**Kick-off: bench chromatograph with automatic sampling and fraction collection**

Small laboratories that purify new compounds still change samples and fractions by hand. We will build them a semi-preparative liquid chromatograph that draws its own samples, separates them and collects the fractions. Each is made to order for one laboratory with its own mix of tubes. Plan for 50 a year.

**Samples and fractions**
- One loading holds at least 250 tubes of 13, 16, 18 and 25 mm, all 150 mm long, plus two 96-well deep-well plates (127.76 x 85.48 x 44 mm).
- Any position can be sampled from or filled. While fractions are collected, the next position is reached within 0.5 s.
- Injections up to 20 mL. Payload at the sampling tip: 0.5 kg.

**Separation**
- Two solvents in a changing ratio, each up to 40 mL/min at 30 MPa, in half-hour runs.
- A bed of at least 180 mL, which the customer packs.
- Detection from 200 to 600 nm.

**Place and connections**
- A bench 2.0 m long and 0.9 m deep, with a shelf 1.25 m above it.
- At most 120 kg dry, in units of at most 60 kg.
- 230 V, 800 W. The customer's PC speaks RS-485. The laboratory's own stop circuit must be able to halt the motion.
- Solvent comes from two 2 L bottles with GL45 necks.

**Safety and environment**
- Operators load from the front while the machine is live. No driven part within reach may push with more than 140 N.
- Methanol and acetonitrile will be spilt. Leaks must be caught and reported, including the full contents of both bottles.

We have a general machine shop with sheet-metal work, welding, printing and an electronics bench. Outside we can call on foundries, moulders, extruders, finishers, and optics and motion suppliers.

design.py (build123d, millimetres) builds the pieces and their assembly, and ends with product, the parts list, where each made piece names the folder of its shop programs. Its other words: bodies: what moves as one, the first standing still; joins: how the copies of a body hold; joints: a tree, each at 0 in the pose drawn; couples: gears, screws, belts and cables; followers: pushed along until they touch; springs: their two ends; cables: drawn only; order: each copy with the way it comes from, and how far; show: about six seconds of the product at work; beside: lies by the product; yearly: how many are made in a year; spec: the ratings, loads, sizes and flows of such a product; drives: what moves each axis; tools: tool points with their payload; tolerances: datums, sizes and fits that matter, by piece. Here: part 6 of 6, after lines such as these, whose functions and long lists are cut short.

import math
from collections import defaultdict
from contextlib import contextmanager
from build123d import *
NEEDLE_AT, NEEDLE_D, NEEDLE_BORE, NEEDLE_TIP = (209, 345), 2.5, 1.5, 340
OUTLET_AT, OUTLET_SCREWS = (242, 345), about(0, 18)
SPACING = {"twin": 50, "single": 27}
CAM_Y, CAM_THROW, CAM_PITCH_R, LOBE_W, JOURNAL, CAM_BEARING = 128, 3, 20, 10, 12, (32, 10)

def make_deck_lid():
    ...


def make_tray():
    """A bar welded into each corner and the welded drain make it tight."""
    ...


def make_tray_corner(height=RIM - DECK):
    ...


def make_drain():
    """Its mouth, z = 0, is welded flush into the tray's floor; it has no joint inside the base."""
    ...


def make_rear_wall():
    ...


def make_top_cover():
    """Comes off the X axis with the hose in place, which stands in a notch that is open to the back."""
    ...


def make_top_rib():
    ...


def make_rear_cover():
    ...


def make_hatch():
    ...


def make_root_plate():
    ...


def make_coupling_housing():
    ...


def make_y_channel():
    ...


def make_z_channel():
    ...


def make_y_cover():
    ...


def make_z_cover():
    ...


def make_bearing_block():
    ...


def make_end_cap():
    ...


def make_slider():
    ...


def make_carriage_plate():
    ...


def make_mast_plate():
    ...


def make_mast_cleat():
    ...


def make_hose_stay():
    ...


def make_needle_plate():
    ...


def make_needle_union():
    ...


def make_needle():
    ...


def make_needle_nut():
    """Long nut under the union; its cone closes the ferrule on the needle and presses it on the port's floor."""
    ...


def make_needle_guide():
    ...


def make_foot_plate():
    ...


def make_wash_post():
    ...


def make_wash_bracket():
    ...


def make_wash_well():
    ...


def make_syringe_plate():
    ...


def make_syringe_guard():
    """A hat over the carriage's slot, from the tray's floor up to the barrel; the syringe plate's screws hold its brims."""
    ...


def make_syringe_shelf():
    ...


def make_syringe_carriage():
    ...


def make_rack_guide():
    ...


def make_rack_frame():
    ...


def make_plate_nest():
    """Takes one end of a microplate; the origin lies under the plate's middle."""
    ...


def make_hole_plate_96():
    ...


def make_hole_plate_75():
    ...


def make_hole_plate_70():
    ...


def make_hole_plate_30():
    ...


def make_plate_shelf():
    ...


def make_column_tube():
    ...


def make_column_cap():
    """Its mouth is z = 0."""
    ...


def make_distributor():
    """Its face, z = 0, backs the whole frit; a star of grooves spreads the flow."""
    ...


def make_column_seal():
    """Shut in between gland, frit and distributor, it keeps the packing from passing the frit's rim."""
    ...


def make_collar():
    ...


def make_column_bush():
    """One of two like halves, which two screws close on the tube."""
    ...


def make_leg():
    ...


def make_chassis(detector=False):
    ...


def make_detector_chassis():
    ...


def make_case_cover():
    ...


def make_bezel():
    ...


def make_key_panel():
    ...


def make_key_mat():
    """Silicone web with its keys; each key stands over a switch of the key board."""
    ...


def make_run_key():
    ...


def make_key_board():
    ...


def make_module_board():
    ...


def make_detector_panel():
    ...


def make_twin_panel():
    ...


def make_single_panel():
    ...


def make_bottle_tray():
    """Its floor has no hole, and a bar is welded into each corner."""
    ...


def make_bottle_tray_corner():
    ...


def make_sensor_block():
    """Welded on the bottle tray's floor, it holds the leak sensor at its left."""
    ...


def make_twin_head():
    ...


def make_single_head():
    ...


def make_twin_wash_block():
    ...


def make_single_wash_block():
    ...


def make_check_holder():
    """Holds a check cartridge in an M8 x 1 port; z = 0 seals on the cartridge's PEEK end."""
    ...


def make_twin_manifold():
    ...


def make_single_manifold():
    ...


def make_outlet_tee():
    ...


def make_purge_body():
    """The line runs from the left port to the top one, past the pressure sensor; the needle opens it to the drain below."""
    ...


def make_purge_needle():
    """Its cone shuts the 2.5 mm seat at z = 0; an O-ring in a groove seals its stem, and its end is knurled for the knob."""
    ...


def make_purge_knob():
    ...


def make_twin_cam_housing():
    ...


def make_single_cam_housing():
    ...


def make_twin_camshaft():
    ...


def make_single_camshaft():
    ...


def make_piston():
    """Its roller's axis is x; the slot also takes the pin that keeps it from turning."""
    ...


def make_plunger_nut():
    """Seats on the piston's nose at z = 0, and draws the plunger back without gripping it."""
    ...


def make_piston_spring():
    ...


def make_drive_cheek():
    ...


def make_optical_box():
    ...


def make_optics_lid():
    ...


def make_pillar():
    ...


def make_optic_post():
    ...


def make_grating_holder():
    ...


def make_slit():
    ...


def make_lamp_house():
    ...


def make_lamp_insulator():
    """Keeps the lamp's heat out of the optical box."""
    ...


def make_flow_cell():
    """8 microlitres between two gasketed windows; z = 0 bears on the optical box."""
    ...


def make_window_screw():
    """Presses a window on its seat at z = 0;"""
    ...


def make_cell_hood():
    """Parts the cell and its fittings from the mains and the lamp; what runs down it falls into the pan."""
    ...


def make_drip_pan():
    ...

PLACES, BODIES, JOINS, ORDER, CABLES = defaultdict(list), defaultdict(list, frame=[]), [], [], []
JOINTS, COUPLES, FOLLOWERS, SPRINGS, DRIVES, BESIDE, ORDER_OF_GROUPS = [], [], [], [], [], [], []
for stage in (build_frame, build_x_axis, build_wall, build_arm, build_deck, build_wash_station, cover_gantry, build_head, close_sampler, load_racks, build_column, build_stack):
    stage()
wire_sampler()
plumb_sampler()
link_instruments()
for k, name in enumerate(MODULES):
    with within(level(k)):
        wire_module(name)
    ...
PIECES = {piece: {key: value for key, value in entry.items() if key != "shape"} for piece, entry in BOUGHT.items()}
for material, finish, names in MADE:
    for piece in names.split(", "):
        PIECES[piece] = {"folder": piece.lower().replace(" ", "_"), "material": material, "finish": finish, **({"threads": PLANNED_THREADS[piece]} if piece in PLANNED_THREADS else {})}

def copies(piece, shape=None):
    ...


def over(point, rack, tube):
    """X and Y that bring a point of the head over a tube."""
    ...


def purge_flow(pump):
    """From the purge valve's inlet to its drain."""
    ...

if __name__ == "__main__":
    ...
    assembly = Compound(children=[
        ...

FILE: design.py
        *copies("Coupling housing", make_coupling_housing()),  # Coupling housing
        *copies("Coupling M8"),  # Coupling M8
        *copies("Servo"),  # Servo
        *copies("Servo rotor"),  # Servo rotor
        *copies("Cap screw M4x50"),  # Cap screw M4x50
        *copies("Root plate", make_root_plate()),  # Root plate
        *copies("Countersunk screw M3x12"),  # Countersunk screw M3x12
        *copies("Countersunk screw M4x12"),  # Countersunk screw M4x12
        *copies("Rear wall", make_rear_wall()),  # Rear wall
        *copies("Line grommet"),  # Line grommet
        *copies("Tray", make_tray()),  # Tray
        *copies("Tray corner", make_tray_corner()),  # Tray corner
        *copies("Drain", make_drain()),  # Drain
        *copies("Drain elbow"),  # Drain elbow
        *copies("Syringe plate", make_syringe_plate()),  # Syringe plate
        *copies("Syringe guard", make_syringe_guard()),  # Syringe guard
        *copies("Selector valve"),  # Selector valve
        *copies("Selector rotor"),  # Selector rotor
        *copies("Syringe barrel"),  # Syringe barrel
        *copies("Syringe plunger"),  # Syringe plunger
        *copies("Syringe rail"),  # Syringe rail
        *copies("Cap screw M3x10"),  # Cap screw M3x10
        *copies("Syringe guide block"),  # Syringe guide block
        *copies("Syringe carriage", make_syringe_carriage()),  # Syringe carriage
        *copies("Cap screw M3x16"),  # Cap screw M3x16
        *copies("Syringe shelf", make_syringe_shelf()),  # Syringe shelf
        *copies("Countersunk screw M4x16"),  # Countersunk screw M4x16
        *copies("Syringe motor"),  # Syringe motor
        *copies("Syringe screw"),  # Syringe screw
        *copies("Syringe nut"),  # Syringe nut
        *copies("Button screw M3x12"),  # Button screw M3x12
        *copies("Cap screw M4x40"),  # Cap screw M4x40
        *copies("Tube fitting"),  # Tube fitting
        *copies("Wash pump"),  # Wash pump
        *copies("Wash pump rotor"),  # Wash pump rotor
        *copies("Y channel", make_y_channel()),  # Y channel
        *copies("Y rail"),  # Y rail
        *copies("Cap screw M3x8"),  # Cap screw M3x8
        *copies("Y guide block"),  # Y guide block
        *copies("Slider", make_slider()),  # Slider
        *copies("Cap screw M3x20"),  # Cap screw M3x20
        *copies("Y ball screw"),  # Y ball screw
        *copies("Y ball nut"),  # Y ball nut
        *copies("Buffer 46"),  # Buffer 46
        *copies("Bearing block", make_bearing_block()),  # Bearing block
        *copies("Bearing 625 outer"),  # Bearing 625 outer
        *copies("Bearing 625 inner"),  # Bearing 625 inner
        *copies("Lock nut M5"),  # Lock nut M5
        *copies("Coupling M5"),  # Coupling M5
        *copies("Buffer 6"),  # Buffer 6
        *copies("End cap", make_end_cap()),  # End cap
        *copies("Y cover", make_y_cover()),  # Y cover
        *copies("Sensor spacer"),  # Sensor spacer
        *copies("Button screw M3x10"),  # Button screw M3x10
        *copies("Button screw M3x16"),  # Button screw M3x16
        *copies("Cap screw M4x25"),  # Cap screw M4x25
        *copies("Guide seal"),  # Guide seal
        *copies("Rack guide", make_rack_guide()),  # Rack guide
        *copies("Countersunk screw M4x30"),  # Countersunk screw M4x30
        *copies("Dowel 4x20"),  # Dowel 4x20
        *copies("Leak sensor"),  # Leak sensor
        *copies("Post washer"),  # Post washer
        *copies("Wash post", make_wash_post()),  # Wash post
        *copies("Wash bracket", make_wash_bracket()),  # Wash bracket
        *copies("Set screw M5x10"),  # Set screw M5x10
        *copies("Wash well", make_wash_well()),  # Wash well
        *copies("Button screw M3x30"),  # Button screw M3x30
        *copies("Well plug"),  # Well plug
        *copies("Overflow connector"),  # Overflow connector
        *copies("Cap screw M8x20"),  # Cap screw M8x20
        *copies("Top cover", make_top_cover()),  # Top cover
        *copies("Top rib", make_top_rib()),  # Top rib
        *copies("Carriage plate", make_carriage_plate()),  # Carriage plate
        *copies("Mast plate", make_mast_plate()),  # Mast plate
        *copies("Mast cleat", make_mast_cleat()),  # Mast cleat
        *copies("Button screw M4x30"),  # Button screw M4x30
        *copies("Z channel", make_z_channel()),  # Z channel
        *copies("Z rail"),  # Z rail
        *copies("Z guide block"),  # Z guide block
        *copies("Z ball screw"),  # Z ball screw
        *copies("Z ball nut"),  # Z ball nut
        *copies("Buffer 6.5"),  # Buffer 6.5
        *copies("Brake servo"),  # Brake servo
        *copies("Brake servo rotor"),  # Brake servo rotor
        *copies("Buffer 54"),  # Buffer 54
        *copies("Z cover", make_z_cover()),  # Z cover
        *copies("Foot plate", make_foot_plate()),  # Foot plate
        *copies("Needle guide", make_needle_guide()),  # Needle guide
        *copies("E-clip"),  # E-clip
        *copies("Collecting valve"),  # Collecting valve
        *copies("Valve coil"),  # Valve coil
        *copies("Blue fitting"),  # Blue fitting
        *copies("Needle plate", make_needle_plate()),  # Needle plate
        *copies("Countersunk screw M3x10"),  # Countersunk screw M3x10
        *copies("Needle union", make_needle_union()),  # Needle union
        *copies("Needle ferrule"),  # Needle ferrule
        *copies("Needle nut", make_needle_nut()),  # Needle nut
        *copies("Needle", make_needle()),  # Needle
        *copies("Hose stay", make_hose_stay()),  # Hose stay
        *copies("Cap screw M4x30"),  # Cap screw M4x30
        *copies("Injection valve"),  # Injection valve
        *copies("Injection rotor"),  # Injection rotor
        *copies("Sample loop"),  # Sample loop
        *copies("Deck lid", make_deck_lid()),  # Deck lid
        *copies("Rear cover", make_rear_cover()),  # Rear cover
        *copies("Hatch", make_hatch()),  # Hatch
        *copies("Rack frame", make_rack_frame()),  # Rack frame
        *copies("Hole plate 96", make_hole_plate_96()),  # Hole plate 96
        *copies("Tube 13"),  # Tube 13
        *copies("Hole plate 75", make_hole_plate_75()),  # Hole plate 75
        *copies("Tube 16"),  # Tube 16
        *copies("Hole plate 70", make_hole_plate_70()),  # Hole plate 70
        *copies("Tube 18"),  # Tube 18
        *copies("Hole plate 30", make_hole_plate_30()),  # Hole plate 30
        *copies("Tube 25"),  # Tube 25
        *copies("Plate shelf", make_plate_shelf()),  # Plate shelf
        *copies("Plate nest", make_plate_nest()),  # Plate nest
        *copies("Countersunk screw M3x8"),  # Countersunk screw M3x8
        *copies("Well plate"),  # Well plate
        *copies("Wash can"),  # Wash can
        *copies("Can cap"),  # Can cap
        *copies("Collar", make_collar()),  # Collar
        *copies("Leg", make_leg()),  # Leg
        *copies("Foot stud"),  # Foot stud
        *copies("Tripod foot"),  # Tripod foot
        *copies("Column tube", make_column_tube()),  # Column tube
        *copies("Column seal", make_column_seal()),  # Column seal
        *copies("Frit"),  # Frit
        *copies("Distributor", make_distributor()),  # Distributor
        *copies("Gland ring"),  # Gland ring
        *copies("Column cap", make_column_cap()),  # Column cap
        *copies("Capillary nut"),  # Capillary nut
        *copies("Packing"),  # Packing
        *copies("Column bush", make_column_bush()),  # Column bush
        *copies("Set screw M6x16"),  # Set screw M6x16
        *copies("Chassis", make_chassis()),  # Chassis
        *copies("Case foot"),  # Case foot
        *copies("Bezel", make_bezel()),  # Bezel
        *copies("Insert"),  # Insert
        *copies("Key panel", make_key_panel()),  # Key panel
        *copies("Key mat", make_key_mat()),  # Key mat
        *copies("Key spacer"),  # Key spacer
        *copies("Run key", make_run_key()),  # Run key
        *copies("Key board", make_key_board()),  # Key board
        *copies("Tapping screw 2.9x13"),  # Tapping screw 2.9x13
        *copies("Display"),  # Display
        *copies("Tapping screw 2.9x9.5"),  # Tapping screw 2.9x9.5
        *copies("Outlet tee", make_outlet_tee()),  # Outlet tee
        *copies("Purge body", make_purge_body()),  # Purge body
        *copies("Pressure sensor"),  # Pressure sensor
        *copies("Purge seal"),  # Purge seal
        *copies("Purge needle", make_purge_needle()),  # Purge needle
        *copies("Purge knob", make_purge_knob()),  # Purge knob
        *copies("Single cam housing", make_single_cam_housing()),  # Single cam housing
        *copies("Piston bush"),  # Piston bush
        *copies("Grease nipple"),  # Grease nipple
        *copies("Single camshaft", make_single_camshaft()),  # Single camshaft
        *copies("Bearing 6201 outer"),  # Bearing 6201 outer
        *copies("Bearing 6201 inner"),  # Bearing 6201 inner
        *copies("Piston", make_piston()),  # Piston
        *copies("Cam roller"),  # Cam roller
        *copies("Roller pin"),  # Roller pin
        *copies("Plunger"),  # Plunger
        *copies("Plunger nut", make_plunger_nut()),  # Plunger nut
        *copies("Key pin"),  # Key pin
        *copies("Drive cheek", make_drive_cheek()),  # Drive cheek
        *copies("Pump motor"),  # Pump motor
        *copies("Pump motor rotor"),  # Pump motor rotor
        *copies("Cam pulley"),  # Cam pulley
        *copies("Pump belt"),  # Pump belt
        *copies("Motor pulley"),  # Motor pulley
        *copies("Set screw M4x16"),  # Set screw M4x16
        *copies("Set screw M4x10"),  # Set screw M4x10
        *copies("Set screw M4x5"),  # Set screw M4x5
        *copies("Set screw M4x4"),  # Set screw M4x4
        *copies("Stepper drive"),  # Stepper drive
        *copies("Piston spring", make_piston_spring()),  # Piston spring
        *copies("Seal washer"),  # Seal washer
        *copies("Single wash block", make_single_wash_block()),  # Single wash block
        *copies("Backup ring"),  # Backup ring
        *copies("Plunger seal"),  # Plunger seal
        *copies("Barb"),  # Barb
        *copies("Single panel", make_single_panel()),  # Single panel
        *copies("Single head", make_single_head()),  # Single head
        *copies("Check cartridge"),  # Check cartridge
        *copies("Check holder", make_check_holder()),  # Check holder
        *copies("Inlet union"),  # Inlet union
        *copies("Inlet seal"),  # Inlet seal
        *copies("Set screw M3x10"),  # Set screw M3x10
        *copies("Cap screw M5x55"),  # Cap screw M5x55
        *copies("Single manifold", make_single_manifold()),  # Single manifold
        *copies("Module board", make_module_board()),  # Module board
        *copies("Module supply"),  # Module supply
        *copies("Case cover", make_case_cover()),  # Case cover
        *copies("Pan screw M4x8"),  # Pan screw M4x8
        *copies("Twin cam housing", make_twin_cam_housing()),  # Twin cam housing
        *copies("Twin camshaft", make_twin_camshaft()),  # Twin camshaft
        *copies("Twin wash block", make_twin_wash_block()),  # Twin wash block
        *copies("Twin panel", make_twin_panel()),  # Twin panel
        *copies("Twin head", make_twin_head()),  # Twin head
        *copies("Twin manifold", make_twin_manifold()),  # Twin manifold
        *copies("Port plug"),  # Port plug
        *copies("Mixer"),  # Mixer
        *copies("Detector chassis", make_detector_chassis()),  # Detector chassis
        *copies("Drip pan", make_drip_pan()),  # Drip pan
        *copies("Optical box", make_optical_box()),  # Optical box
        *copies("Pillar", make_pillar()),  # Pillar
        *copies("Grating motor"),  # Grating motor
        *copies("Grating motor rotor"),  # Grating motor rotor
        *copies("Grating holder", make_grating_holder()),  # Grating holder
        *copies("Grating"),  # Grating
        *copies("Set screw M3x6"),  # Set screw M3x6
        *copies("Filter solenoid"),  # Filter solenoid
        *copies("Filter flag"),  # Filter flag
        *copies("Dowel 2x10"),  # Dowel 2x10
        *copies("Optic post", make_optic_post()),  # Optic post
        *copies("Slit", make_slit()),  # Slit
        *copies("Mirror"),  # Mirror
        *copies("Beam splitter"),  # Beam splitter
        *copies("Button screw M4x12"),  # Button screw M4x12
        *copies("Lens"),  # Lens
        *copies("Photodiode"),  # Photodiode
        *copies("Lamp insulator", make_lamp_insulator()),  # Lamp insulator
        *copies("Lamp house", make_lamp_house()),  # Lamp house
        *copies("Deuterium lamp"),  # Deuterium lamp
        *copies("Cap screw M4x55"),  # Cap screw M4x55
        *copies("Cell hood", make_cell_hood()),  # Cell hood
        *copies("Flow cell", make_flow_cell()),  # Flow cell
        *copies("Cell gasket"),  # Cell gasket
        *copies("Cell window"),  # Cell window
        *copies("Window screw", make_window_screw()),  # Window screw
        *copies("Optics lid", make_optics_lid()),  # Optics lid
        *copies("Lamp supply"),  # Lamp supply
        *copies("Detector panel", make_detector_panel()),  # Detector panel
        *copies("Magnet"),  # Magnet
        *copies("Bottle tray", make_bottle_tray()),  # Bottle tray
        *copies("Bottle tray corner", make_bottle_tray_corner()),  # Bottle tray corner
        *copies("Sensor block", make_sensor_block()),  # Sensor block
        *copies("Tray foot"),  # Tray foot
        *copies("Rinse bottle"),  # Rinse bottle
        *copies("Bottle"),  # Bottle
        *copies("Bottle cap"),  # Bottle cap
    ])

product = {
    "name": "Semi-preparative liquid chromatograph with XYZ sampler and fraction collector", "yearly": 50,
    "pieces": PIECES, "bodies": BODIES, "joins": JOINS, "joints": JOINTS, "couples": COUPLES, "followers": FOLLOWERS, "springs": SPRINGS, "drives": DRIVES,
    "tools": [{"on": "Needle-1", "at": [*NEEDLE_AT, NEEDLE_TIP], "payload_kg": 0.5}],
    # Supply: each case has a fused 230 V inlet and one 24 V rail; its board makes 5 V, 1 A from that.
    #   Sampler, 24 V 14.6 A, behind the two-pole rocker switch, which also stops every drive:
    #     X, Y, Z servos: a drive each (6 A, 18 A peak), motor and encoder cable; Y's through the chain, Z's with its brake through the hose.
    #     Sampler board, 4 A fuse: step, direction, enable, ready and a torque limit to the drives (70 N; Z's direction line switches its limit to
    #     22 N going down, and a blocked needle trips the drive's following error); A4988 for the syringe (1.2 A); a DRV8871 and two
    #     position inputs each for the injection and selector valves; a transistor each for collecting valve, wash pump, fan and lamps; inputs for four home
    #     sensors and the leak sensor; RS-485. An open stop loop (rear socket) takes enable and torque from the drives, puts the A4988 to sleep, and by a relay cuts the 24 V to valves and wash pump.
    #   Each pump and the detector, 24 V 6.5 A, behind a two-pole switch at the back. The stepper of the cam (4 A) or grating (1 A) has a drive of its own (5.6 A peak).
    #     Module board, 3 A fuse: step, direction and, through the stop relay, enable to that drive; the grating's encoder; bridge amplifier for the pressure sensor
    #     amplifiers and a 24-bit converter; index and leak inputs (the detector's index input takes the bottle tray's leak sensor); switches for the fan, the lamp's supply, and the detector's order filter or a pump's
    #     rinse pump (0.2 A, on the aux plug, behind the stop relay); keys, display and RS-485.
    #   RS-485: two sockets a case, looped through, with a spare pair that carries the stop loop's 24 V from the sampler's second socket to each module board's relay; only the detector, at the bus's end, has its terminator's jumper on.
    #   Earth: inlet to base or chassis, from there to the supply and to the cover that comes off.
    "cables": CABLES,  # the 18 and 28 mm ones are link chains that carry the others
    "order": ORDER,
    "tolerances": {"together": [["X beam", "X bearing block"], ["Root plate", "Y channel"], ["Mast plate", "Z channel"]]},  # each pair is lined up and screwed tight, and its dowel holes are reamed through both
    "beside": BESIDE,  # column and stack are instruments of their own on the same bench, joined by the lines alone
    "show": [
        {"move": {**over(NEEDLE_AT, 4, 10), "wash pump": 720, "selector valve": 90}, "seconds": 1.7},
        {"move": {"Z": -180}, "seconds": 0.9},
        {"move": {"syringe": -45, "grating": 10, "order filter": -90}, "seconds": 0.9},
        {"move": {"Z": 0, "injection valve": 60}, "seconds": 0.9},
        {"move": {**over(OUTLET_AT, 3, 11), "twin cam": 360, "single cam": 360}, "seconds": 0.6},
        {"move": {**over(OUTLET_AT, 3, 12), "twin cam": 720, "single cam": 720}, "seconds": 0.5},
        {"move": {"X": 0, "Y": 0, "syringe": 0, "injection valve": 0, "selector valve": 0, "grating": 0, "order filter": 0, "twin cam": 1440, "single cam": 1440, "twin rinse pump": 720, "single rinse pump": 720}, "seconds": 1.3}],
    "spec": {"grams": 95000, "volts": 230, "watts": 800,
             "work": [{"drive": f"{pump} cam", "by": "motor", "out": f"{pump} piston 1", "travel": 2 * CAM_THROW, "newtons": 950, "rated": 3600} for pump in SPACING],
             "flows": [purge_flow(pump) for pump in SPACING],
             "loads": [{"in": copy, "bar": 300} for copy in ("Column tube-1", "Twin head-1", "Single head-1")]}}
